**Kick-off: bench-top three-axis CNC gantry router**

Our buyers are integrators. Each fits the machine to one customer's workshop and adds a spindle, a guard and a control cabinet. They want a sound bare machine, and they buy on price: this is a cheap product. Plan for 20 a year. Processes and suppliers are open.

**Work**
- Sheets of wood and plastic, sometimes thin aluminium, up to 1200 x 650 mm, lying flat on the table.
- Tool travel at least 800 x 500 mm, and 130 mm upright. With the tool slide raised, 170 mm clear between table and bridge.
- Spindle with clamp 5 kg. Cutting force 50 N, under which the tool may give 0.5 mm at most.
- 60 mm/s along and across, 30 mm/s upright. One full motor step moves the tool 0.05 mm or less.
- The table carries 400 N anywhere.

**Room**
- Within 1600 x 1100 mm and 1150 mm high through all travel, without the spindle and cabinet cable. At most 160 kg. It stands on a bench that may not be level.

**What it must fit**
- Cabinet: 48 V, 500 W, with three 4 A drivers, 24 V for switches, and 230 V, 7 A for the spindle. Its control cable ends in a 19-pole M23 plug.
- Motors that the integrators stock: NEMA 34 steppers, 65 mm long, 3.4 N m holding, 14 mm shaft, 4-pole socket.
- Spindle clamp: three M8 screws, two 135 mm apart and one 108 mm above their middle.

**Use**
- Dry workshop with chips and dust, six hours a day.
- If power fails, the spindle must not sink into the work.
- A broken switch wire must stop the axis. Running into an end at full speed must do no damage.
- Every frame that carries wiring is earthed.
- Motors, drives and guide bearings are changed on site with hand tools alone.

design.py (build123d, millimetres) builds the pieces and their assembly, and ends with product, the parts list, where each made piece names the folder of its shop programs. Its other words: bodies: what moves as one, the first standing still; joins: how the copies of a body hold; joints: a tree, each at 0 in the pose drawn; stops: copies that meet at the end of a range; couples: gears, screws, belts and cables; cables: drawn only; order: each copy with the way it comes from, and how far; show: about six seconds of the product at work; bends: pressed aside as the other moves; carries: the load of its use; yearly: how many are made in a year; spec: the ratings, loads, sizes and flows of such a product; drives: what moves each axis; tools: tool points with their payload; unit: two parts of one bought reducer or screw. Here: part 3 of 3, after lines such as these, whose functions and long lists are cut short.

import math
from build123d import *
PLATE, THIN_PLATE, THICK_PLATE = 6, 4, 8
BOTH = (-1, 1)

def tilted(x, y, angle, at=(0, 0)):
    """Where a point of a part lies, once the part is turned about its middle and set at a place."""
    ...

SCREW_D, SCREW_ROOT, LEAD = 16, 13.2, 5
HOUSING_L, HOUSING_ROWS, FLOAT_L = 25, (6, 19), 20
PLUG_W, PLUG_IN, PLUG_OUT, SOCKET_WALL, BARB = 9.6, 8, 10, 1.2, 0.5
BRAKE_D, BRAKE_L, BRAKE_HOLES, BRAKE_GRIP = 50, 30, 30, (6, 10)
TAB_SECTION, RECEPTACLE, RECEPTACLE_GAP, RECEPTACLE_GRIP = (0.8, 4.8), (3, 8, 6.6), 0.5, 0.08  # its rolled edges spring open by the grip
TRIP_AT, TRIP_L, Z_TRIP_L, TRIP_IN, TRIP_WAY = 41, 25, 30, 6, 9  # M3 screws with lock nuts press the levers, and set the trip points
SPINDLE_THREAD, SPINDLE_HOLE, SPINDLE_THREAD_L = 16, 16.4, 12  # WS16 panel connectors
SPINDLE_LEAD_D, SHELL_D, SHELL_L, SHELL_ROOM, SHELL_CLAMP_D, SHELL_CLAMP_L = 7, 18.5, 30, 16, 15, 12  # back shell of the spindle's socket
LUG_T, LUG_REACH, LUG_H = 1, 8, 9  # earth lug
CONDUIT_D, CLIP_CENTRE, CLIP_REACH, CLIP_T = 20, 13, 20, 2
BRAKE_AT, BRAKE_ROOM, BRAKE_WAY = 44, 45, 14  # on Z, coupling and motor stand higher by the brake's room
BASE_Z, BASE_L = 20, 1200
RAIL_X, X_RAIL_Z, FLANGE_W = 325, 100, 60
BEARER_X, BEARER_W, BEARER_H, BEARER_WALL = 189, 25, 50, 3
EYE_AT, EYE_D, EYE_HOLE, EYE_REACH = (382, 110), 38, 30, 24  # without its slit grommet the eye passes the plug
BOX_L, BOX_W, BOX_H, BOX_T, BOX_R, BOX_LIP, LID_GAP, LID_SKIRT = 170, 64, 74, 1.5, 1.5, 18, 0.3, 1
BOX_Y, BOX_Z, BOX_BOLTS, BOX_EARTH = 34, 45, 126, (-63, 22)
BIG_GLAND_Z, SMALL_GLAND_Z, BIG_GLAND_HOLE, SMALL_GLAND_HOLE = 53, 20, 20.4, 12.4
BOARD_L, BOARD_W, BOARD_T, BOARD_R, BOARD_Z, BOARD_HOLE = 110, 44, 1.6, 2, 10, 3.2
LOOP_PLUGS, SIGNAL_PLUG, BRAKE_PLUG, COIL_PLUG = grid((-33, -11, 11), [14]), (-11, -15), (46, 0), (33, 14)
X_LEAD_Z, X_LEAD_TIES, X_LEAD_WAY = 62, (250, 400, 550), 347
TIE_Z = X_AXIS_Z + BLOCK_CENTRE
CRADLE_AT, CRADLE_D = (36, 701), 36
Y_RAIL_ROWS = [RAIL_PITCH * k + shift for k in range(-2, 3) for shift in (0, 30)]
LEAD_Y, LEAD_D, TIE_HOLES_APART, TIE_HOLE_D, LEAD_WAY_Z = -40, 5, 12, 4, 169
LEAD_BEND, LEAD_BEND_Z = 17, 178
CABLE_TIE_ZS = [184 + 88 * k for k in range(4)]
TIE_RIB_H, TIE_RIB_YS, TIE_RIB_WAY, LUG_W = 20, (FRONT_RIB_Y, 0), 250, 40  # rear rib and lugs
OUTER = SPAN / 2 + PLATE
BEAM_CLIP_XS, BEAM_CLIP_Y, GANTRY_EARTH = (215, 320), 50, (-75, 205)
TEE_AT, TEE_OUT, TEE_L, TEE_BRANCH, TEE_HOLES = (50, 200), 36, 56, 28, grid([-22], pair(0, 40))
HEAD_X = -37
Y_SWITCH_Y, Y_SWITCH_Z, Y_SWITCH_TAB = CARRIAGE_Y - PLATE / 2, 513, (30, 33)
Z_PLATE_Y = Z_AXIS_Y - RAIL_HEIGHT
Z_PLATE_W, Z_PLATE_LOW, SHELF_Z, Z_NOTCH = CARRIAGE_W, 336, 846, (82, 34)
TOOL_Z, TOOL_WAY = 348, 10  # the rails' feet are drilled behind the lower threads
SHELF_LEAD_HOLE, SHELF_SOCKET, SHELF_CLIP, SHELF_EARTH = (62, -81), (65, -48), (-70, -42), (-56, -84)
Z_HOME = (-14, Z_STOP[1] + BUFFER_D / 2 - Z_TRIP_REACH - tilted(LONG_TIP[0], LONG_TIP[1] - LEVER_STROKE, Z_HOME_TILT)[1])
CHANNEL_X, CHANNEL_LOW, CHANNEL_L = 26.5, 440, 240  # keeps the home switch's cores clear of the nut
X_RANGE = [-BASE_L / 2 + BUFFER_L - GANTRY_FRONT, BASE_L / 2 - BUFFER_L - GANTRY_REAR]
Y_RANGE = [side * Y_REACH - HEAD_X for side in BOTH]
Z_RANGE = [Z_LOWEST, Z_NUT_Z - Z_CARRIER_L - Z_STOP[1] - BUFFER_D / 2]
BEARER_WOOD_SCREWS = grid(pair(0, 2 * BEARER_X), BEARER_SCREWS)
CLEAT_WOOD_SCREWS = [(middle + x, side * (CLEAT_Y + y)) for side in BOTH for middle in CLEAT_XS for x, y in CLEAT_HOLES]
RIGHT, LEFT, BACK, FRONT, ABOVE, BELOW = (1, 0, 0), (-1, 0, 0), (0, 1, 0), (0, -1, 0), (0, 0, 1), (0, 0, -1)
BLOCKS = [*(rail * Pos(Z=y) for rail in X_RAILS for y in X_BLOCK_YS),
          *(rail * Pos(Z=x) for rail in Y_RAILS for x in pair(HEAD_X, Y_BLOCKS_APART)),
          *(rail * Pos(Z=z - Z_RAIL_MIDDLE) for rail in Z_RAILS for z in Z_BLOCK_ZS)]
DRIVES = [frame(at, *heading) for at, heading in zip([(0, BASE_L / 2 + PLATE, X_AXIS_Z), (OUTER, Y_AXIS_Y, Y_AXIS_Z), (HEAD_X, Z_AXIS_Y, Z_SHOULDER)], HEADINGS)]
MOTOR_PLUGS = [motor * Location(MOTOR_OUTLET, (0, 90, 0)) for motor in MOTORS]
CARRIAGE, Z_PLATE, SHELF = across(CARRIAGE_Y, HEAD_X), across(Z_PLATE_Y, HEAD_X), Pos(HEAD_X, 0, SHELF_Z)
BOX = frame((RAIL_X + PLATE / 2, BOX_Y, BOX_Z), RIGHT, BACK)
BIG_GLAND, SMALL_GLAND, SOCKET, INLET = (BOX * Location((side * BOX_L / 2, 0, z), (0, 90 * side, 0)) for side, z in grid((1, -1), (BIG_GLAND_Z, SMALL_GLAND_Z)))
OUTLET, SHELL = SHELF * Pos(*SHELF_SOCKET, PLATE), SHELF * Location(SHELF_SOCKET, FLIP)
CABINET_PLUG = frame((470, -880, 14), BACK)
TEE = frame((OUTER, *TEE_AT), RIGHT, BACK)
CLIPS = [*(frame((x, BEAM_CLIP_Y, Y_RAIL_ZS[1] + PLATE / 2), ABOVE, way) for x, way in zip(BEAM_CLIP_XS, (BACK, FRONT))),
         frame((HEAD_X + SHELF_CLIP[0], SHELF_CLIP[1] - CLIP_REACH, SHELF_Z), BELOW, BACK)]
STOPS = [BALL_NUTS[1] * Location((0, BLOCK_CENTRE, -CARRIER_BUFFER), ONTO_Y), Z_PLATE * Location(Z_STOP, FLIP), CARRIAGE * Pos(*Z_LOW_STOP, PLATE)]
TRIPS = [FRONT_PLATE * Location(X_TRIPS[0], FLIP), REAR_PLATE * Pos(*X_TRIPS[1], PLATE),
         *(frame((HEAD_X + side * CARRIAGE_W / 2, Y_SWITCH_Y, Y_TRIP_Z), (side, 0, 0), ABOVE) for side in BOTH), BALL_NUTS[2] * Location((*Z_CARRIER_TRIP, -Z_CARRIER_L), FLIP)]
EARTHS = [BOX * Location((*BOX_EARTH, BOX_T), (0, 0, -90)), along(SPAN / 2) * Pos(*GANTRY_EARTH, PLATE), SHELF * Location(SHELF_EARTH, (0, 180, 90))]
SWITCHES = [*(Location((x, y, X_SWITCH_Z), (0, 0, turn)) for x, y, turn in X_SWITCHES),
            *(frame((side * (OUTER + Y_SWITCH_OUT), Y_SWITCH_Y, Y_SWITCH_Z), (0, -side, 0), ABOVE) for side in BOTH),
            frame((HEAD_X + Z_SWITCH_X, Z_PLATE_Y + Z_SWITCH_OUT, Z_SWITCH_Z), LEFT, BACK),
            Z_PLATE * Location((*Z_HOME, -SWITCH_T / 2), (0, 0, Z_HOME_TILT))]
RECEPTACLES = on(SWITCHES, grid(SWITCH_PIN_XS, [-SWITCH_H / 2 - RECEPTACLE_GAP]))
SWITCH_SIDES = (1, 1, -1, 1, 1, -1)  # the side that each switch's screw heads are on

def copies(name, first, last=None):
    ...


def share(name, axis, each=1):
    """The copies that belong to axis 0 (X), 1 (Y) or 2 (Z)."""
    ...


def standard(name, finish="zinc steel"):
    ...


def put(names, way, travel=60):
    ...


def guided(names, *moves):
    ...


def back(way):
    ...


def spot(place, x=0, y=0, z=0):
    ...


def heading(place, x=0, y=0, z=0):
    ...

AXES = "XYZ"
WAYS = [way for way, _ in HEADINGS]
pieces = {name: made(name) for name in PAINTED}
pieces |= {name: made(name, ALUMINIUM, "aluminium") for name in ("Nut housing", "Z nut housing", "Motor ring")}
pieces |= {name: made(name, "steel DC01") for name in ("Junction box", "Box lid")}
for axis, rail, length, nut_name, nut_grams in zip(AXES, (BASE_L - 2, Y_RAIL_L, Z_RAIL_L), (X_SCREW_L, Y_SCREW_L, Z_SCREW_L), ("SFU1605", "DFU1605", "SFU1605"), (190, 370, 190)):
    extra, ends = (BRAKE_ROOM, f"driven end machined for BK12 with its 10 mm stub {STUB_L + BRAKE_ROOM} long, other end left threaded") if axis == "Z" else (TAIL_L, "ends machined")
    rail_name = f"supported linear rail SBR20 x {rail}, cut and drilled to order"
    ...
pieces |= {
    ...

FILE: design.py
    **{f"{name} screw": standard(f"ISO4762 M{size}") for name, size in {
        "X rail": "5x25", "Y rail": "5x10", "Z rail": "5x10", "Ball nut": "5x20", "Nut housing": "5x45", "Housing": "4x14", "Housing foot": "6x40", "Tail": "6x50",
        "Pillar": "5x110", "Z motor": "5x25", "Switch": "3x14", "Clip": "5x8", "Eye": "5x10", "Box": "5x8", "Lid": "4x6", "Board": "3x6",
        "Brake": "3x35", "Stop": "6x20", "Trip": f"3x{TRIP_L}", "Z trip": f"3x{Z_TRIP_L}", "Earth": "5x6", "Box earth": "5x8"}.items()},
}


def blocks(axis):
    return share("Guide block", axis, 4) + share("Ball bushing", axis, 4)


def rails(axis):
    return copies(f"{AXES[axis]} rail support", 1, 2) + copies(f"{AXES[axis]} rail shaft", 1, 2)


def motor_case(axis):
    return [f"Motor {part}-{axis + 1}" for part in ("front", "stator", "cap")]


def motor_nuts(axis):
    return share("Pillar nut", axis, 4) if axis < 2 else copies("Z motor nut", 1, 4)


def support_unit(axis):
    return [f"Flanged housing-{axis + 1}", f"Flanged bearing inner ring-{axis + 1}"] if axis < 2 else ["Fixed housing-1", "Fixed bearing inner ring-1"]


def drive_fixed(axis):
    return motor_case(axis) + motor_nuts(axis) + share("Motor plug", axis) + support_unit(axis)[:1]


def drive_turning(axis):
    own = share("Floating bearing inner ring", axis) + share("Circlip", axis) if axis < 2 else ["Brake disc-1"]
    return ([f"{AXES[axis]} ball screw-1"] + share("Motor rotor", axis) + share("Coupling", axis) + share("Lock nut", axis) + share("Set screw", axis)
            + share("Spacer ring", axis, 2) + support_unit(axis)[1:] + own)


def drive_nut(axis):
    housing = share("Nut housing", axis) + share("Nut housing screw", axis, 4) if axis < 2 else ["Z nut housing-1", *copies("Z nut housing screw", 1, 4)]
    return [f"{AXES[axis]} ball nut-1"] + share("Ball nut screw", axis, 4) + housing


def switches(first, last):
    return [*copies("Limit switch", first, last), *copies("Long lever", first, last), *(copy for name in ("Switch screw", "Receptacle") for copy in copies(name, 2 * first - 1, 2 * last))]


GANTRY_FRAME = ["Near upright-1", "Far upright-1", "Tie plate-1", "Beam plate-1", "Lower beam rib-1", "Upper beam rib-1", "Bracket tube-1", "Bracket plate-1",
                *(copy for name in ("Front rib", "Rear rib", "Tie rib", "Y switch tab") for copy in copies(name, 1, 2)), *copies("Stop lug", 1, 4)]
bodies = {
    "base": ["Front plate-1"],
    "gantry": [*GANTRY_FRAME, *blocks(0), *copies("Block screw", 1, 16), *drive_nut(0), *rails(1), *copies("Y rail screw", 1, 4 * len(Y_RAIL_ROWS)), *drive_fixed(1),
               *(copy for name in ("Motor pillar", "Pillar screw", "Housing screw", "Mount screw") for copy in share(name, 1, 4)), "Motor mount-2", "Motor ring-2",
               "Bearing flange-1", *copies("Flange screw", 1, 4), "Floating bearing outer ring-2", *switches(1, 4), *copies("Cable tie", 1, 7), *copies("Buffer", 1, 4),
               "Earth lug-2", "Earth screw-1", "Big grommet-1", *copies("Grommet", 1, 2),
               *copies("Conduit clip", 1, 2), "Conduit tee-1", *copies("Clip screw", 1, 2), *copies("Clip screw", 4, 5)],
    "carriage": ["Carriage plate-1", *blocks(1), *blocks(2), *copies("Block screw", 17, 32), *copies("Z block screw", 1, 16), *drive_nut(1), *drive_nut(2),
                 "Y stop bush-1", "Stop sleeve-1", "Stop screw-1", "Z stop bush-2", "Z stop sleeve-2", "Stop screw-3", *copies("Trip screw", 3, 4), "Z trip screw-1", *copies("Trip nut", 3, 5)],
    "slide": ["Z plate-1", "Motor shelf-1", *copies("Gusset", 1, 2), "Z switch tab-1", "Brake plate-1", "Brake-1", *copies("Brake screw", 1, 4), *rails(2), *copies("Z rail screw", 1, 16), *drive_fixed(2), *copies("Z motor screw", 1, 4),
              *copies("Housing foot screw", 1, 4), "Housing shim-2", "Z stop bush-1", "Z stop sleeve-1", "Stop screw-2", *switches(5, 6),
              "Lead channel-1", "Earth lug-3", "Earth screw-2", "Conduit clip-3", "Clip screw-3", "Big grommet-2", "Spindle socket-1", "Back shell-1"],
    **{f"{AXES[axis]} screw": drive_turning(axis) for axis in range(3)},
}

WEBS, UPRIGHTS, END_PLATES = ("Near web-1", "Far web-1"), ("Near upright-1", "Far upright-1"), ("Front plate-1", "Rear plate-1")
# MIG fillet welds, 3 to 4 mm, kept off the rail seats, the drives' holes and the grommets' lips; the tray is stitched on with 2 mm. Cut edges are deburred before painting; seats, threads and earth points are masked.
# The bracket plate is welded on a mandrel that passes through both uprights.
welds = [*((web, end) for web in WEBS for end in END_PLATES), *((f"Side flange-{k}", end) for k in (1, 2) for end in END_PLATES),
         *((f"Side flange-{k + 1}", web) for k, web in enumerate(WEBS)), *((brace, web) for brace in ("Cross brace-1", "Rear brace-1") for web in WEBS),
         ("Rear brace-1", "Rear plate-1"), ("Bearing shelf-1", "Front plate-1"), ("Gusset-3", "Front plate-1"), ("Gusset-3", "Bearing shelf-1"), ("Conduit tray-1", "Far web-1"),
         *zip(copies("Foot pad", 1, 4), ("Front plate-1", "Front plate-1", *WEBS)), *((f"Table cleat-{k + 1}", END_PLATES[k // 2]) for k in range(4)),
         *((name, side) for name in ("Tie plate-1", "Beam plate-1", "Lower beam rib-1", "Upper beam rib-1", "Tie rib-1", "Tie rib-2") for side in UPRIGHTS),
         *((f"{name}-{k + 1}", side) for name in ("Front rib", "Rear rib", "Y switch tab") for k, side in enumerate(UPRIGHTS)),
         *((name, "Tie plate-1") for name in copies("Tie rib", 1, 2) + copies("Stop lug", 1, 4)), ("Lower beam rib-1", "Beam plate-1"), ("Upper beam rib-1", "Beam plate-1"),
         ("Bracket tube-1", "Near upright-1"), ("Bracket plate-1", "Bracket tube-1"),
         ("Motor shelf-1", "Z plate-1"), ("Z switch tab-1", "Z plate-1"), ("Brake plate-1", "Z plate-1"), *((gusset, plate) for gusset in copies("Gusset", 1, 2) for plate in ("Z plate-1", "Motor shelf-1"))]
joins = [*([a, b, "weld"] for a, b in welds),
         *([f"Coupling-{axis + 1}", shaft, "clamp"] for axis in range(3) for shaft in (f"Motor rotor-{axis + 1}", f"{AXES[axis]} ball screw-1")),
         *([f"Motor plug-{k}", f"Motor cap-{k}", "snap"] for k in (1, 2, 3)), *([f"Receptacle-{k + 1}", f"Limit switch-{k // 2 + 1}", "press"] for k in range(len(RECEPTACLES))),
         *([f"Circlip-{axis + 1}", f"{AXES[axis]} ball screw-1", "snap"] for axis in range(2)),
         ["Brake disc-1", "Z ball screw-1", "clamp"],
         ["Lead channel-1", "Z plate-1", "glue"],
         ["Conduit grommet-1", "Conduit eye-1", "snap"],
         *([name, wall, "snap"] for name, wall in zip(copies("Grommet", 1, 2) + copies("Big grommet", 1, 3), ("Tie rib-1", "Tie rib-2", "Far upright-1", "Motor shelf-1", "Rear plate-1"))),
         *([name, "Junction box-1", "press"] for name in copies("Clinch nut", 1, 4) + copies("Standoff", 1, 4))]


def nut_steps(axis, top):
    return [put(share("Nut housing", axis), top), put(share("Nut housing screw", axis, 4), top)]


def drive_unit(axis):
    """Built on the bench. The ball nut never leaves its screw."""
    way, k, name = WAYS[axis], axis + 1, AXES[axis]
    if axis < 2:
        housing, screws = [put(f"Motor mount-{k}", way, 80)], [put(share("Housing screw", axis, 4), way, 40)]
    else:
        housing, screws = [put("Z nut housing-1", BELOW, 200), put(share("Ball nut screw", 2, 4), ABOVE, 30), *trip_steps(4, "Z trip screw-1")], []
    return {"group": f"{name} drive", "steps": [
        {"put": [f"{name} ball screw-1", f"{name} ball nut-1"]}, *housing, put(f"Spacer ring-{2 * k - 1}", way, 60), put(support_unit(axis), way, 60), *screws,
        put(f"Spacer ring-{2 * k}", way, 40), put(f"Lock nut-{k}", way, 30), put(f"Set screw-{k}", heading(DRIVES[axis], x=1), 40),
        *([put(["Brake-1", "Brake disc-1"], way, 60)] if axis == 2 else []), put(f"Coupling-{k}", way, 30)]}


def motor_steps(axis):
    way, drive, nuts = WAYS[axis], DRIVES[axis], motor_nuts(axis)
    from_the_sides = [guided(nuts[k::2], heading(drive, z=-8 if axis < 2 else -12), heading(drive, y=side * 150)) for k, side in enumerate(BOTH)]
    return [*([put(share("Motor pillar", axis, 4), way, 100), put(share("Motor ring", axis), way, 20)] if axis < 2 else []), put(motor_case(axis) + share("Motor rotor", axis), way),
            put(share("Pillar screw", axis, 4) if axis < 2 else copies("Z motor screw", 1, 4), way, 120), *(from_the_sides if axis else [put(nuts, back(way), 20)])]


def drive_steps(axis, travel):
    """X and Y: the unit goes in tail first, until its nut lies in the housing."""
    way = WAYS[axis]
    nut_screws = guided(share("Ball nut screw", axis, 4), heading(DRIVES[axis], z=160), (0, -150, 0) if axis else (0, 0, 250))
    return [drive_unit(axis), put(f"@{AXES[axis]} drive", way, travel), nut_screws, put(share("Mount screw", axis, 4), way, 40), *motor_steps(axis)]


def tail_steps(axis):
    k, way = axis + 1, back(WAYS[axis])
    return [put([f"Floating bearing inner ring-{k}", f"Floating bearing outer ring-{k}"], way, 25), put(f"Circlip-{k}", way, 15)]


def stop_steps(k, bush, sleeve):
    way, name = heading(STOPS[k], z=1), f"stop {k + 1}"
    return [{"group": name, "steps": [{"put": [bush]}, put(sleeve, back(way), 20)]}, put(f"@{name}", way, 40), put(f"Stop screw-{k + 1}", way, 40)]


def trip_steps(k, screw):
    way, name = heading(TRIPS[k], z=1), f"trip {k + 1}"
    return [{"group": name, "steps": [{"put": [screw]}, put(f"Trip nut-{k + 1}", back(way), 15)]}, put(f"@{name}", way, 15)]


def earth_steps(k, screw):
    return [put(name, heading(EARTHS[k], z=1), 80) for name in (f"Earth lug-{k + 1}", screw)]


def unit_steps(first, second, numbers, way, travel):
    return [put([f"{first}-{k}", f"{second}-{k}"], way, travel) for k in numbers]


def switch_steps(k):
    way = heading(SWITCHES[k], z=SWITCH_SIDES[k])
    unit, screws = [f"Limit switch-{k + 1}", f"Long lever-{k + 1}"], share("Switch screw", k, 2)
    if k < 2:
        return [guided(names, heading(SWITCHES[k], z=25), heading(SWITCHES[k], y=150)) for names in (unit, screws)]
    return [put(unit, heading(SWITCHES[k], y=-1) if k < 4 else way, 25), put(screws, way, 20)]


def receptacle_step(k):
    names, place = share("Receptacle", k, 2), SWITCHES[k]
    return guided(names, heading(place, y=-8), heading(place, z=25), heading(place, y=150)) if k < 2 else put(names, heading(place, y=-1), 8)


# Screws in tapped holes and the pillar nuts go in with medium thread lock. Rails and nut housings are shimmed true with foil, which is left out
# Each block's adjusting screw is turned in, on its rail, until the play is gone. Block screws are tightened last, as the axis is run from end to end.
# X and Y: the motor mount is tightened with the nut run up to it, and the tail bearing likewise. Z: the BK12 is shimmed to the motor's shaft, and the nut housing is tightened at the lowest place.
order = [
    # base
    {"put": ["Cross brace-1"]}, put("Near web-1", LEFT), put("Far web-1", RIGHT), put("Rear brace-1", BACK, 80), put(copies("Side flange", 1, 2), ABOVE),
    put("Front plate-1", FRONT), put("Rear plate-1", BACK), put("Bearing shelf-1", BACK, 20), put("Gusset-3", BELOW), put("Conduit tray-1", RIGHT),
    put(copies("Foot pad", 1, 4), BELOW), put(copies("Table cleat", 1, 4), ABOVE),
    put(copies("Foot", 1, 4), BELOW, 30), guided(copies("Foot nut", 1, 2), (0, 0, 20), (0, 100, 0), (0, 0, 250)),
    *(guided([f"Foot nut-{k}"], (0, 0, 20), (-100 * side, 0, 0), (0, 0, 250)) for k, side in zip((3, 4), BOTH)),
    {"group": "eye", "steps": [{"put": ["Conduit eye-1"]}, put("Conduit grommet-1", BACK, 10)]}, put("@eye", BACK, 20), put("Eye screw-1", BACK, 20),
    put("Big grommet-3", BACK, 20), *trip_steps(0, "Trip screw-1"), *trip_steps(1, "Trip screw-2"),
    *unit_steps("X rail support", "X rail shaft", (1, 2), ABOVE, 50), put(copies("X rail screw", 1, 32), ABOVE, 45), put(copies("X rail nut", 1, 16) + copies("X rail nut", 25, 32), BELOW, 20),
    guided(copies("X rail nut", 17, 24), (0, 0, -20), (100, 0, 0)),
    *unit_steps("Guide block", "Ball bushing", (1, 3), FRONT, 500), *unit_steps("Guide block", "Ball bushing", (2, 4), BACK, 620),
    # gantry
    {"group": "gantry frame", "steps": [
        {"put": ["Tie plate-1"]}, put(copies("Tie rib", 1, 2) + copies("Stop lug", 1, 4), ABOVE), put("Near upright-1", LEFT), put("Beam plate-1", RIGHT),
        put(["Lower beam rib-1", "Upper beam rib-1"], BACK), put("Far upright-1", RIGHT),
        put(["Front rib-1", "Rear rib-1", "Y switch tab-1", "Bracket tube-1"], LEFT), put("Bracket plate-1", LEFT), put(["Front rib-2", "Rear rib-2", "Y switch tab-2"], RIGHT),
        put(copies("Grommet", 1, 2), FRONT, 20), put("Big grommet-1", RIGHT, 20), put(copies("Buffer", 1, 2), FRONT, 20), put(copies("Buffer", 3, 4), BACK, 20),
        *nut_steps(0, BELOW)]},
    put("@gantry frame", ABOVE, 150), guided(copies("Block screw", 1, 16), (0, 0, 100), (0, -350, 0)),
    *drive_steps(0, 1200),
    put("Housing shim-1", FRONT, 30), put("Floating block-1", FRONT, 30), put(copies("Tail screw", 1, 2), ABOVE), put(copies("Tail nut", 1, 2), BELOW, 20), *tail_steps(0),
    *unit_steps("Y rail support", "Y rail shaft", (1, 2), FRONT, 150), put(copies("Y rail screw", 1, 4 * len(Y_RAIL_ROWS)), FRONT, 45),
    *unit_steps("Guide block", "Ball bushing", (5, 7), LEFT, 340), *unit_steps("Guide block", "Ball bushing", (6, 8), RIGHT, 420),
    # carriage
    {"group": "carriage", "steps": [
        {"put": ["Carriage plate-1"]}, *nut_steps(1, BACK), *stop_steps(0, "Y stop bush-1", "Stop sleeve-1"), *stop_steps(2, "Z stop bush-2", "Z stop sleeve-2"),
        *trip_steps(2, "Trip screw-3"), *trip_steps(3, "Trip screw-4")]},
    put("@carriage", FRONT, 150), put(copies("Block screw", 17, 32), FRONT, 30),
    # Z slide: it comes whole, with its blocks and its nut, and is screwed on from behind, through and under the beam
    {"group": "Z slide", "steps": [
        {"put": ["Z plate-1"]}, put("Motor shelf-1", ABOVE), put(copies("Gusset", 1, 2), FRONT), put("Z switch tab-1", BACK), put("Brake plate-1", BACK),
        put("Lead channel-1", BACK, 40), *earth_steps(2, "Earth screw-2"), put("Conduit clip-3", BELOW, 20), put("Clip screw-3", BELOW, 20),
        *unit_steps("Z rail support", "Z rail shaft", (1, 2), BACK, 50), put(copies("Z rail screw", 1, 16), BACK, 45), *unit_steps("Guide block", "Ball bushing", (10, 12, 9, 11), BELOW, 320),
        *switch_steps(4), *switch_steps(5), *stop_steps(1, "Z stop bush-1", "Z stop sleeve-1"),
        put("Big grommet-2", ABOVE, 20), put("Spindle socket-1", ABOVE, 20), put("Back shell-1", BELOW, 15),
        put("Housing shim-2", BACK, 40), drive_unit(2), put("@Z drive", BACK, 90), put(copies("Housing foot screw", 1, 4), BACK), put(copies("Brake screw", 1, 4), ABOVE, 130), *motor_steps(2)]},
    put("@Z slide", FRONT, 150), put(copies("Z block screw", 1, 16) + copies("Z nut housing screw", 1, 4), BACK, 110),
    *drive_steps(1, 900), put("Bearing flange-1", LEFT, 30), put(copies("Flange screw", 1, 4), LEFT, 20), *tail_steps(1),
    # electrics: the harness is built on the bench with the box, laid into the clips and plugged on
    *(step for k in range(4) for step in switch_steps(k)), *earth_steps(1, "Earth screw-1"),
    *(receptacle_step(k) for k in range(len(SWITCHES))), *(put(f"Motor plug-{k + 1}", heading(place, z=1), 20) for k, place in enumerate(MOTOR_PLUGS)),
    put(copies("Conduit clip", 1, 2), ABOVE, 40), put(copies("Clip screw", 1, 2), ABOVE, 30), put("Conduit tee-1", RIGHT), put(copies("Clip screw", 4, 5), RIGHT),

    {"put": copies("Cable tie", 1, 10), "in_place": "tied"},
    {"group": "box", "steps": [
        {"put": ["Junction box-1"]}, put(copies("Standoff", 1, 4), LEFT, 20), put(copies("Clinch nut", 1, 4), LEFT, 10),
        put("Cable gland-1", BACK, 30), put("Gland nut-1", FRONT, 15), put("Conduit gland-1", BACK, 30), put("Panel nut-1", FRONT, 15), put("Socket-1", FRONT, 30), put("Panel nut-2", BACK, 20),
        put("Spindle inlet-1", FRONT, 30), put("Spindle connector nut-1", BACK, 15), put("Limit board-1", RIGHT, 80), put(copies("Board screw", 1, 4), RIGHT, 70)]},
    put("@box", RIGHT, 80), put(copies("Box screw", 1, 2), RIGHT, 80), *earth_steps(0, "Box earth screw-1"), put("Box lid-1", RIGHT, 80), put(copies("Lid screw", 1, 4), RIGHT, 20),
    put(copies("Plug", 1, 2), FRONT, 30),
    # table
    {"group": "table", "steps": [{"put": ["Table-1"]}, put(copies("Table bearer", 1, 2), BELOW), put(copies("Bearer screw", 1, len(BEARER_WOOD_SCREWS)), BELOW, 90)]},
    guided(["@table"], (0, 0, BEARER_H + 2), (0, -1400, 0)), put(copies("Cleat screw", 1, len(CLEAT_WOOD_SCREWS)), BELOW, 40),
]


def cable(d, finish, *stops):
    """Stops are (body, point) or (body, point, direction); without a direction the cable runs on smoothly."""
    points = [Vector(stop[1]) for stop in stops]
    ways = [Vector(stop[2]) if len(stop) > 2 else (points[k + 1] - points[k]).normalized() + (points[k] - points[k - 1]).normalized()
            for k, stop in enumerate(stops)]
    return {"d": d, "finish": finish, "through": [[stop[0], [round(v, 1) for v in point], [round(v, 3) for v in way.normalized()]] for stop, point, way in zip(stops, points, ways)]}


def switch_pin(body, k, n):
    return body, spot(RECEPTACLES[2 * k + n], y=-RECEPTACLE[1]), heading(SWITCHES[k], y=-1)


def sheath_end(k, dy=0):
    return "gantry", spot(SWITCHES[k], 20, dy - 28), heading(SWITCHES[k], x=1)


def on_slide(x, y, z, *way):
    return ("slide", (HEAD_X + x, y, z), *way)


def earth(body, k, way=1):
    return body, spot(EARTHS[k], LUG_REACH, 0, LUG_H), heading(EARTHS[k], z=way)


def motor_lead(body, axis):
    return body, spot(MOTOR_PLUGS[axis], z=PLUG_OUT), heading(MOTOR_PLUGS[axis], z=1)


def in_clip(k, dy):
    return "gantry", spot(CLIPS[k], CLIP_REACH, dy, CLIP_CENTRE), RIGHT


def at_tee(n):
    """One of six places round the front mouth."""
    return "gantry", spot(TEE * Location((6 - TEE_L / 2, 0, TEE_OUT), (60 * n, 0, 0)), z=6), BACK


def at_mouth(n):
    """One of six places round the conduit's mouth."""
    return "slide", spot(CLIPS[2] * Location((CLIP_REACH, 6, CLIP_CENTRE), (0, 60 * n, 0)), z=6), LEFT


def in_slot(angle):
    """The bend that takes the near switch's lead through the upright, clear of both ends of its slot."""
    (x, z), (dx, dz) = tilted(-LEAD_BEND, 0, angle, (LEAD_BEND - ON_UPRIGHT, LEAD_BEND_Z)), tilted(0, -1, angle)
    return "gantry", (x, LEAD_Y, z), (dx, 0, dz)


def in_box(x, y, z, *way):
    return ("base", spot(BOX, x, y, z), *(heading(BOX, *w) for w in way))


GREY, WHITE, RED, GREEN = "#aeb6b6 plastic", "white plastic", "#b82030 plastic", "#9acd32 plastic"
ON_TIE, ON_UPRIGHT, SHEATH_END, CORE_D, EARTH_D = TIE_Z + PLATE + 7, OUTER + LEAD_D / 2 + 0.3, 477, 1.5, 2.5
IN_CHANNEL, ON_WEB = Z_PLATE_Y + 0.9, RAIL_X + PLATE / 2 + LEAD_D / 2 + 0.3
LOOP_Y, LOOP_R, LOOP_X = 400, 80, spot(BIG_GLAND)[0]
# The cabinet is left out. It holds the mains fuse, the supplies, three drivers, the spindle's inverter, the PC interface and the latching stop button, whose contactor cuts the 48 V rail and the inverter.
# 48 V, 10 A rail: one 4 A microstepping driver a motor; four cores of 0.75 mm2 each, through the black conduit to twelve poles of the socket, and on to a keyed plug in each motor. No encoders or fans.
#   X motor: its own lead from the box. Y motor: grey conduit to the tee, then its red lead. Z motor: past J5 of the board, grey conduit to the shelf, then its red lead.
# 24 V rail, still to be checked for the Z brake's 0.33 A: two poles to J1 of the limit board; fused there, it feeds one loop an axis (J2, J3, J4) of two normally closed switches in series.
#   White leads reach the X and Y switches from the tee, and red cores the Z switches from the shelf; each core is pushed on its tab. Three poles return the signals to the interface's inputs.
#   One pole brings the contactor's auxiliary contact, which enables the drivers, to relay K1. When it opens, or the mains fail, K1 drops and shorts both windings of the Z motor.
#   The Z brake's coil, 0.33 A, is wired beside K1's, from J6 of the board through both grey conduits: as K1 drops, the brake grips.
# 230 V, 7 A spindle line: from the inverter to the inlet on the box, by the lead that comes with the spindle; then a screened 4 x 1 mm2 cable, unbroken through both grey conduits, to the socket on the shelf.
#   There it is passed through the back shell and soldered; the shell is then screwed home, and its clamp is tightened last.
# Earth, 1.5 mm2: from the socket's last pole to a screw of its own on the base, and on through the grey conduit to one on the gantry and one on the Z slide.
# Sheaths end inside the tee and the conduit's mouth. The single cores and the spindle's cable run on inside the conduits, about half full, and are drawn as the conduits
# The Y loop of grey conduit hangs free behind the beam. The X loop, 830 long, rolls in its tray on a radius of 80. Both have slack for the whole travel; here their points are tied to the nearest body
# In the box, leads end in plugs on the board's headers and in crimp contacts of the socket, which aren't drawn
cables = [
    cable(CONDUIT_D, GREY, ("slide", spot(CLIPS[2], CLIP_REACH, 6, CLIP_CENTRE), LEFT), ("slide", spot(CLIPS[2], CLIP_REACH, -8, CLIP_CENTRE), LEFT),
          ("slide", (-189, 2, 816), (-0.5, 0.7, -0.6)), ("gantry", (-240, 92, 685), (-0.25, 0.3, -0.9)), ("gantry", (-194, 122, 611), (1, 0.25, -0.2)), ("gantry", (-111, 113, 655), (0.3, -0.5, 0.8)),
          ("gantry", (-40, 76, 692), RIGHT), ("gantry", (22, 80, 652), (0.5, 0, -1)), ("gantry", (84, 80, 612), RIGHT), ("gantry", (146, 76, 652), (0.5, 0, 1)),
          in_clip(0, 7), in_clip(0, -7), ("gantry", (sum(BEAM_CLIP_XS) / 2, BEAM_CLIP_Y, spot(CLIPS[0], z=CLIP_CENTRE)[2]), (1, -1.1, 0)), in_clip(1, -7), in_clip(1, 7),
          ("gantry", (OUTER, CRADLE_AT[0], CRADLE_AT[1] - 4), (1, 0.1, 0)),
          ("gantry", (447, 68, 646), (0.15, 0.5, -0.85)), ("gantry", (410, 104, 563), (-0.6, 0.1, -0.8)), ("gantry", (348, 97, 464), BELOW), ("gantry", (372, 90, 351), (0.25, -0.2, -1)),
          ("gantry", spot(TEE, 0, TEE_BRANCH + 4, TEE_OUT), BELOW),
          ("gantry", spot(TEE, 0, 14, TEE_OUT), BELOW)),
    cable(CONDUIT_D, GREY, ("gantry", spot(TEE, 14, 0, TEE_OUT), BACK), ("gantry", spot(TEE, TEE_L, 0, TEE_OUT), BACK),
          ("base", (LOOP_X + 18, LOOP_Y + LOOP_R, BOX_Z + LOOP_R), (-0.23, 0, -1)), ("base", (LOOP_X, LOOP_Y, BOX_Z), FRONT), ("base", spot(BIG_GLAND, z=28), FRONT)),
    cable(CONDUIT_D, "black rubber", ("base", spot(SOCKET, z=70), FRONT), ("base", (EYE_AT[0], -350, 74)), ("base", (EYE_AT[0], -BASE_L / 2 + 2, EYE_AT[1]), FRONT),
          ("base", (367, -647, 94), (-0.5, -0.7, -0.55)), ("base", (423, -742, 13), (0.8, -0.55, 0)), ("base", spot(CABINET_PLUG, z=64), FRONT)),
    # motors and spindle
    cable(LEAD_D, RED, motor_lead("base", 0), ("base", (250, 720, 90)), ("base", (X_LEAD_WAY, BASE_L / 2 + 2 * PLATE, X_LEAD_Z), FRONT), ("base", (X_LEAD_WAY, BASE_L / 2 - PLATE, X_LEAD_Z), FRONT),
          *(("base", (ON_WEB, y, X_LEAD_Z), FRONT) for y in X_LEAD_TIES[::-1]), ("base", spot(SMALL_GLAND, z=40), FRONT), ("base", spot(SMALL_GLAND, z=-8), FRONT),
          in_box(30, -6, 44), in_box(-BOX_L / 2 + 14, 0, BIG_GLAND_Z - 3, (-1, 0, 0))),
    cable(LEAD_D, RED, motor_lead("gantry", 1), ("gantry", (500, -40, 510)), ("gantry", (430, -30, 300)), ("gantry", (OUTER + TEE_OUT + 4, -5, TEE_AT[1] + 8)), at_tee(5)),
    cable(LEAD_D, RED, motor_lead("slide", 2), on_slide(74, -87, 886, BELOW), ("slide", spot(SHELF, *SHELF_LEAD_HOLE), BELOW), on_slide(46, -66, 819),
          on_slide(0, -42, 823, LEFT), on_slide(-36, -42, 825), at_mouth(0)),
    cable(3, RED, ("slide", spot(DRIVES[2], -BRAKE_D / 2, 0, BRAKE_AT + 22), LEFT), on_slide(-42, -62, 808), at_mouth(4.5)),
    cable(6, RED, in_box(BOX_L / 2 - 8, 0, BIG_GLAND_Z + 4, (-1, 0, 0)), in_box(-BOX_L / 2 + 14, 0, BIG_GLAND_Z + 4, (-1, 0, 0))),
    cable(LEAD_D, RED, in_box(BOX_L / 2 - 8, -4, BIG_GLAND_Z - 3, (-1, 0, 0)), in_box(*BRAKE_PLUG, BOARD_Z + BOARD_T + 2, (0, 0, -1))),
    cable(SPINDLE_LEAD_D, GREY, ("base", spot(INLET, z=-SPINDLE_THREAD_L), BACK), in_box(-18, -18, 42, (1, -0.1, 0.2)), in_box(30, -16, 47), in_box(BOX_L / 2 - 8, 0, BIG_GLAND_Z, (1, 0, 0))),
    cable(SPINDLE_LEAD_D, GREY, ("slide", spot(OUTLET, z=-SPINDLE_THREAD_L), BELOW), ("slide", spot(SHELL, z=SHELL_L), BELOW), on_slide(35, -40, 785, (-1, 0.3, 0)), on_slide(-15, -30, 815),
          ("slide", spot(CLIPS[2], CLIP_REACH, 6, CLIP_CENTRE), LEFT)),
    # limit switches
    *(cable(CORE_D, RED, switch_pin("slide", 4, n), on_slide(-62, -84 + 6 * n, 813), on_slide(-42, -60 + 2 * n, 819), at_mouth(5 - n)) for n in (0, 1)),
    *(cable(CORE_D, RED, switch_pin("slide", 5, n), on_slide(5, Z_PLATE_Y + 3, Z_HOME[1] - 34 + 6 * n, RIGHT),
            *(on_slide(CHANNEL_X + 0.8 - 1.6 * n, IN_CHANNEL, z, ABOVE) for z in (CHANNEL_LOW - 35, CHANNEL_LOW + CHANNEL_L + 8)),
            on_slide(36 - 2 * n, Z_PLATE_Y + 2, 712, ABOVE), on_slide(36 - 2 * n, Z_PLATE_Y + 4, 742), on_slide(30, -60 - 2 * n, 813), on_slide(-5, -46 - 2 * n, 815, LEFT), at_mouth(3 - n))
      for n in (0, 1)),
    *(cable(CORE_D, RED, switch_pin("gantry", k, n), ("gantry", (side * (425 + 2 * n), Y_SWITCH_Y, 503 + 8 * n), BELOW),
            ("gantry", (side * (410 + n), LEAD_Y + n - 4, 473 - 2 * n), (-side, 0, 0)), ("gantry", (side * 392, LEAD_Y + 2 * n - 1, 485), (-side, 0, 0)),
            ("gantry", (side * ON_UPRIGHT, LEAD_Y + 2 * n - 1, SHEATH_END), BELOW)) for k, side in zip((2, 3), BOTH) for n in (0, 1)),
    cable(LEAD_D, WHITE, *(("gantry", (-ON_UPRIGHT, LEAD_Y, z), BELOW) for z in (SHEATH_END, *CABLE_TIE_ZS[::-1])), *(in_slot(angle) for angle in (0, 45, 90)),
          ("gantry", (-250, LEAD_Y, ON_TIE + 2), RIGHT), ("gantry", (OUTER, LEAD_Y, LEAD_WAY_Z - 4), RIGHT), ("gantry", (OUTER + TEE_OUT + 4, -12, 185)), at_tee(1)),
    cable(LEAD_D, WHITE, *(("gantry", (ON_UPRIGHT, LEAD_Y, z), BELOW) for z in (SHEATH_END, *CABLE_TIE_ZS[:0:-1])), ("gantry", (405, -28, 220)), at_tee(4)),
    *(cable(CORE_D, RED, switch_pin("gantry", k, n), sheath_end(k, 2 * n - 1)) for k in (0, 1) for n in (0, 1)),
    cable(4, WHITE, sheath_end(0), ("gantry", (-228, -168, ON_TIE), LEFT), ("gantry", (-TIE_RIB_WAY, TIE_RIB_YS[0], ON_TIE + 3), BACK),
          ("gantry", (-200, -70, ON_TIE), RIGHT), ("gantry", (OUTER, LEAD_Y - 3, LEAD_WAY_Z + 2), RIGHT), ("gantry", (OUTER + TEE_OUT, -14, 192)), at_tee(0)),
    cable(4, WHITE, sheath_end(1), ("gantry", (228, 24, ON_TIE), RIGHT), ("gantry", (TIE_RIB_WAY, TIE_RIB_YS[1], ON_TIE + 3), FRONT),
          ("gantry", (290, -34, ON_TIE + 4), RIGHT), ("gantry", (OUTER, LEAD_Y + 3, LEAD_WAY_Z + 2), RIGHT), ("gantry", (OUTER + TEE_OUT - 4, -8, 188)), at_tee(2)),
    *(cable(3, WHITE, in_box(BOX_L / 2 - 8, dy, BIG_GLAND_Z, (-1, 0, 0)), in_box(x + 20, y, 42), in_box(x, y, BOARD_Z + BOARD_T + 2, (0, 0, -1))) for (x, y), dy in zip([*LOOP_PLUGS, COIL_PLUG], (-4, 0, 4, 2))),
    cable(4, WHITE, in_box(*SIGNAL_PLUG, BOARD_Z + BOARD_T + 2, (0, 0, 1)), in_box(-33, -10, 46), in_box(-BOX_L / 2 + 14, -4, BIG_GLAND_Z, (-1, 0, 0))),
    # earth
    cable(EARTH_D, GREEN, in_box(-BOX_L / 2 + 14, 5, BIG_GLAND_Z, (1, 0, 0)), in_box(-57, 12, 34, (0, 0, -1)), earth("base", 0, -1)),
    cable(EARTH_D, GREEN, earth("base", 0), in_box(-36, 22, 56, (1, 0, 0)), in_box(BOX_L / 2 - 8, 3, BIG_GLAND_Z - 4, (1, 0, 0))),
    cable(EARTH_D, GREEN, earth("gantry", 1), ("gantry", (OUTER + 28, -48, 203), BACK), at_tee(3)),
    cable(EARTH_D, GREEN, earth("slide", 2), on_slide(-44, -74, 823, (1, 1, 0)), on_slide(-40, -52, 829, (-0.5, 1, 0.3)), at_mouth(1)),
]

# 1.25 N m at 720 rpm, and 1.9 N m at low speed, through a lead of 5 mm at 90%
THRUST, PEAK_THRUST = 1400, 2100
# Slide and spindle turn the Z screw with 0.11 N m. Shorted by K1, the motor resists with about 0.5 N m at 1 rad/s, so that a moving slide slows;
# the brake, 0.5 N m, then holds it.
SLIDES = [("X", "base", "gantry", X_RANGE, 60), ("Y", "gantry", "carriage", Y_RANGE, 60), ("Z", "carriage", "slide", Z_RANGE, 30)]
product = {
    "name": "Moving-gantry CNC router",
    "yearly": 20,
    "pieces": pieces,
    "bodies": bodies,
    "joins": joins,
    "joints": [*({"name": name, "type": "slide", "on": fixed, "moves": moving, "at": spot(BLOCKS[4 * k]), "axis": WAYS[k], "range": travel} for k, (name, fixed, moving, travel, _) in enumerate(SLIDES)),
               *({"name": f"{AXES[k]} screw", "type": "hinge", "on": body, "moves": f"{AXES[k]} screw", "at": spot(DRIVES[k], z=HOUSING_L / 2), "axis": WAYS[k]} for k, body in enumerate(("base", "gantry", "slide")))],
    "couples": [{"follows": f"{name} screw", "drive": name, "ratio": hand * 360 / LEAD, "between": [f"{name} ball screw-1", f"{name} ball nut-1"], "unit": True} for name, hand in zip(AXES, (-1, -1, 1))],
    "drives": [{"joint": name, "by": [f"Motor stator-{k + 1}", f"Motor rotor-{k + 1}"], "rated": THRUST, "peak": PEAK_THRUST, "speed": speed, "brake": name == "Z"} for k, (name, _, _, _, speed) in enumerate(SLIDES)],
    "stops": [{"joint": "X", "at": X_RANGE[0], "between": ["Buffer-1", "Front plate-1"]}, {"joint": "X", "at": X_RANGE[1], "between": ["Buffer-3", "Rear plate-1"]},
              *({"joint": "Y", "at": end, "between": ["Stop sleeve-1", "Beam plate-1"]} for end in Y_RANGE),
              {"joint": "Z", "at": Z_RANGE[0], "between": ["Z stop sleeve-2", "Fixed housing-1"]}, {"joint": "Z", "at": Z_RANGE[1], "between": ["Z stop sleeve-1", "Z nut housing-1"]}],
    "bends": [[f"Long lever-{k + 1}", striker] for k, striker in enumerate([*copies("Trip screw", 1, 4), "Carriage plate-1", "Z trip screw-1"])],  # each lever swings on its hinge
    "tools": [{"on": "Z plate-1", "at": spot(Z_PLATE, 0, TOOL_Z, PLATE), "payload_kg": 5}],  # a spindle with its clamp, which the user fits
    "carries": [{"on": ["Table-1"], "newtons": 400}],
    "cables": cables,
    "order": order,
    "show": [{"move": {"Z": 120}, "seconds": 0.7}, {"move": {"X": -300, "Y": -190}, "seconds": 1}, {"move": {"Z": -8}, "seconds": 0.7},
             {"move": {"Y": 260}, "seconds": 1}, {"move": {"X": 380}, "seconds": 1.3}, {"move": {"Y": -190}, "seconds": 1}, {"move": {"X": -300}, "seconds": 1.3},
             {"move": {"Z": 120}, "seconds": 0.6}, {"move": {"X": 0, "Y": 0, "Z": 0}, "seconds": 1}],
    "spec": {"grams": 143000,
             "volts": 48, "watts": 500, "mates": [[name, "NEMA 34"] for name in ("Motor shelf-1", "Motor ring-1", "Motor ring-2")],
             "loads": [{"on": "Z plate-1", "newtons": 50, "way": FRONT, "at": spot(Z_PLATE, 0, Z_PLATE_LOW + 10, PLATE)},
                       *({"joint": name, "newtons": PEAK_THRUST} for name in AXES)]},
}
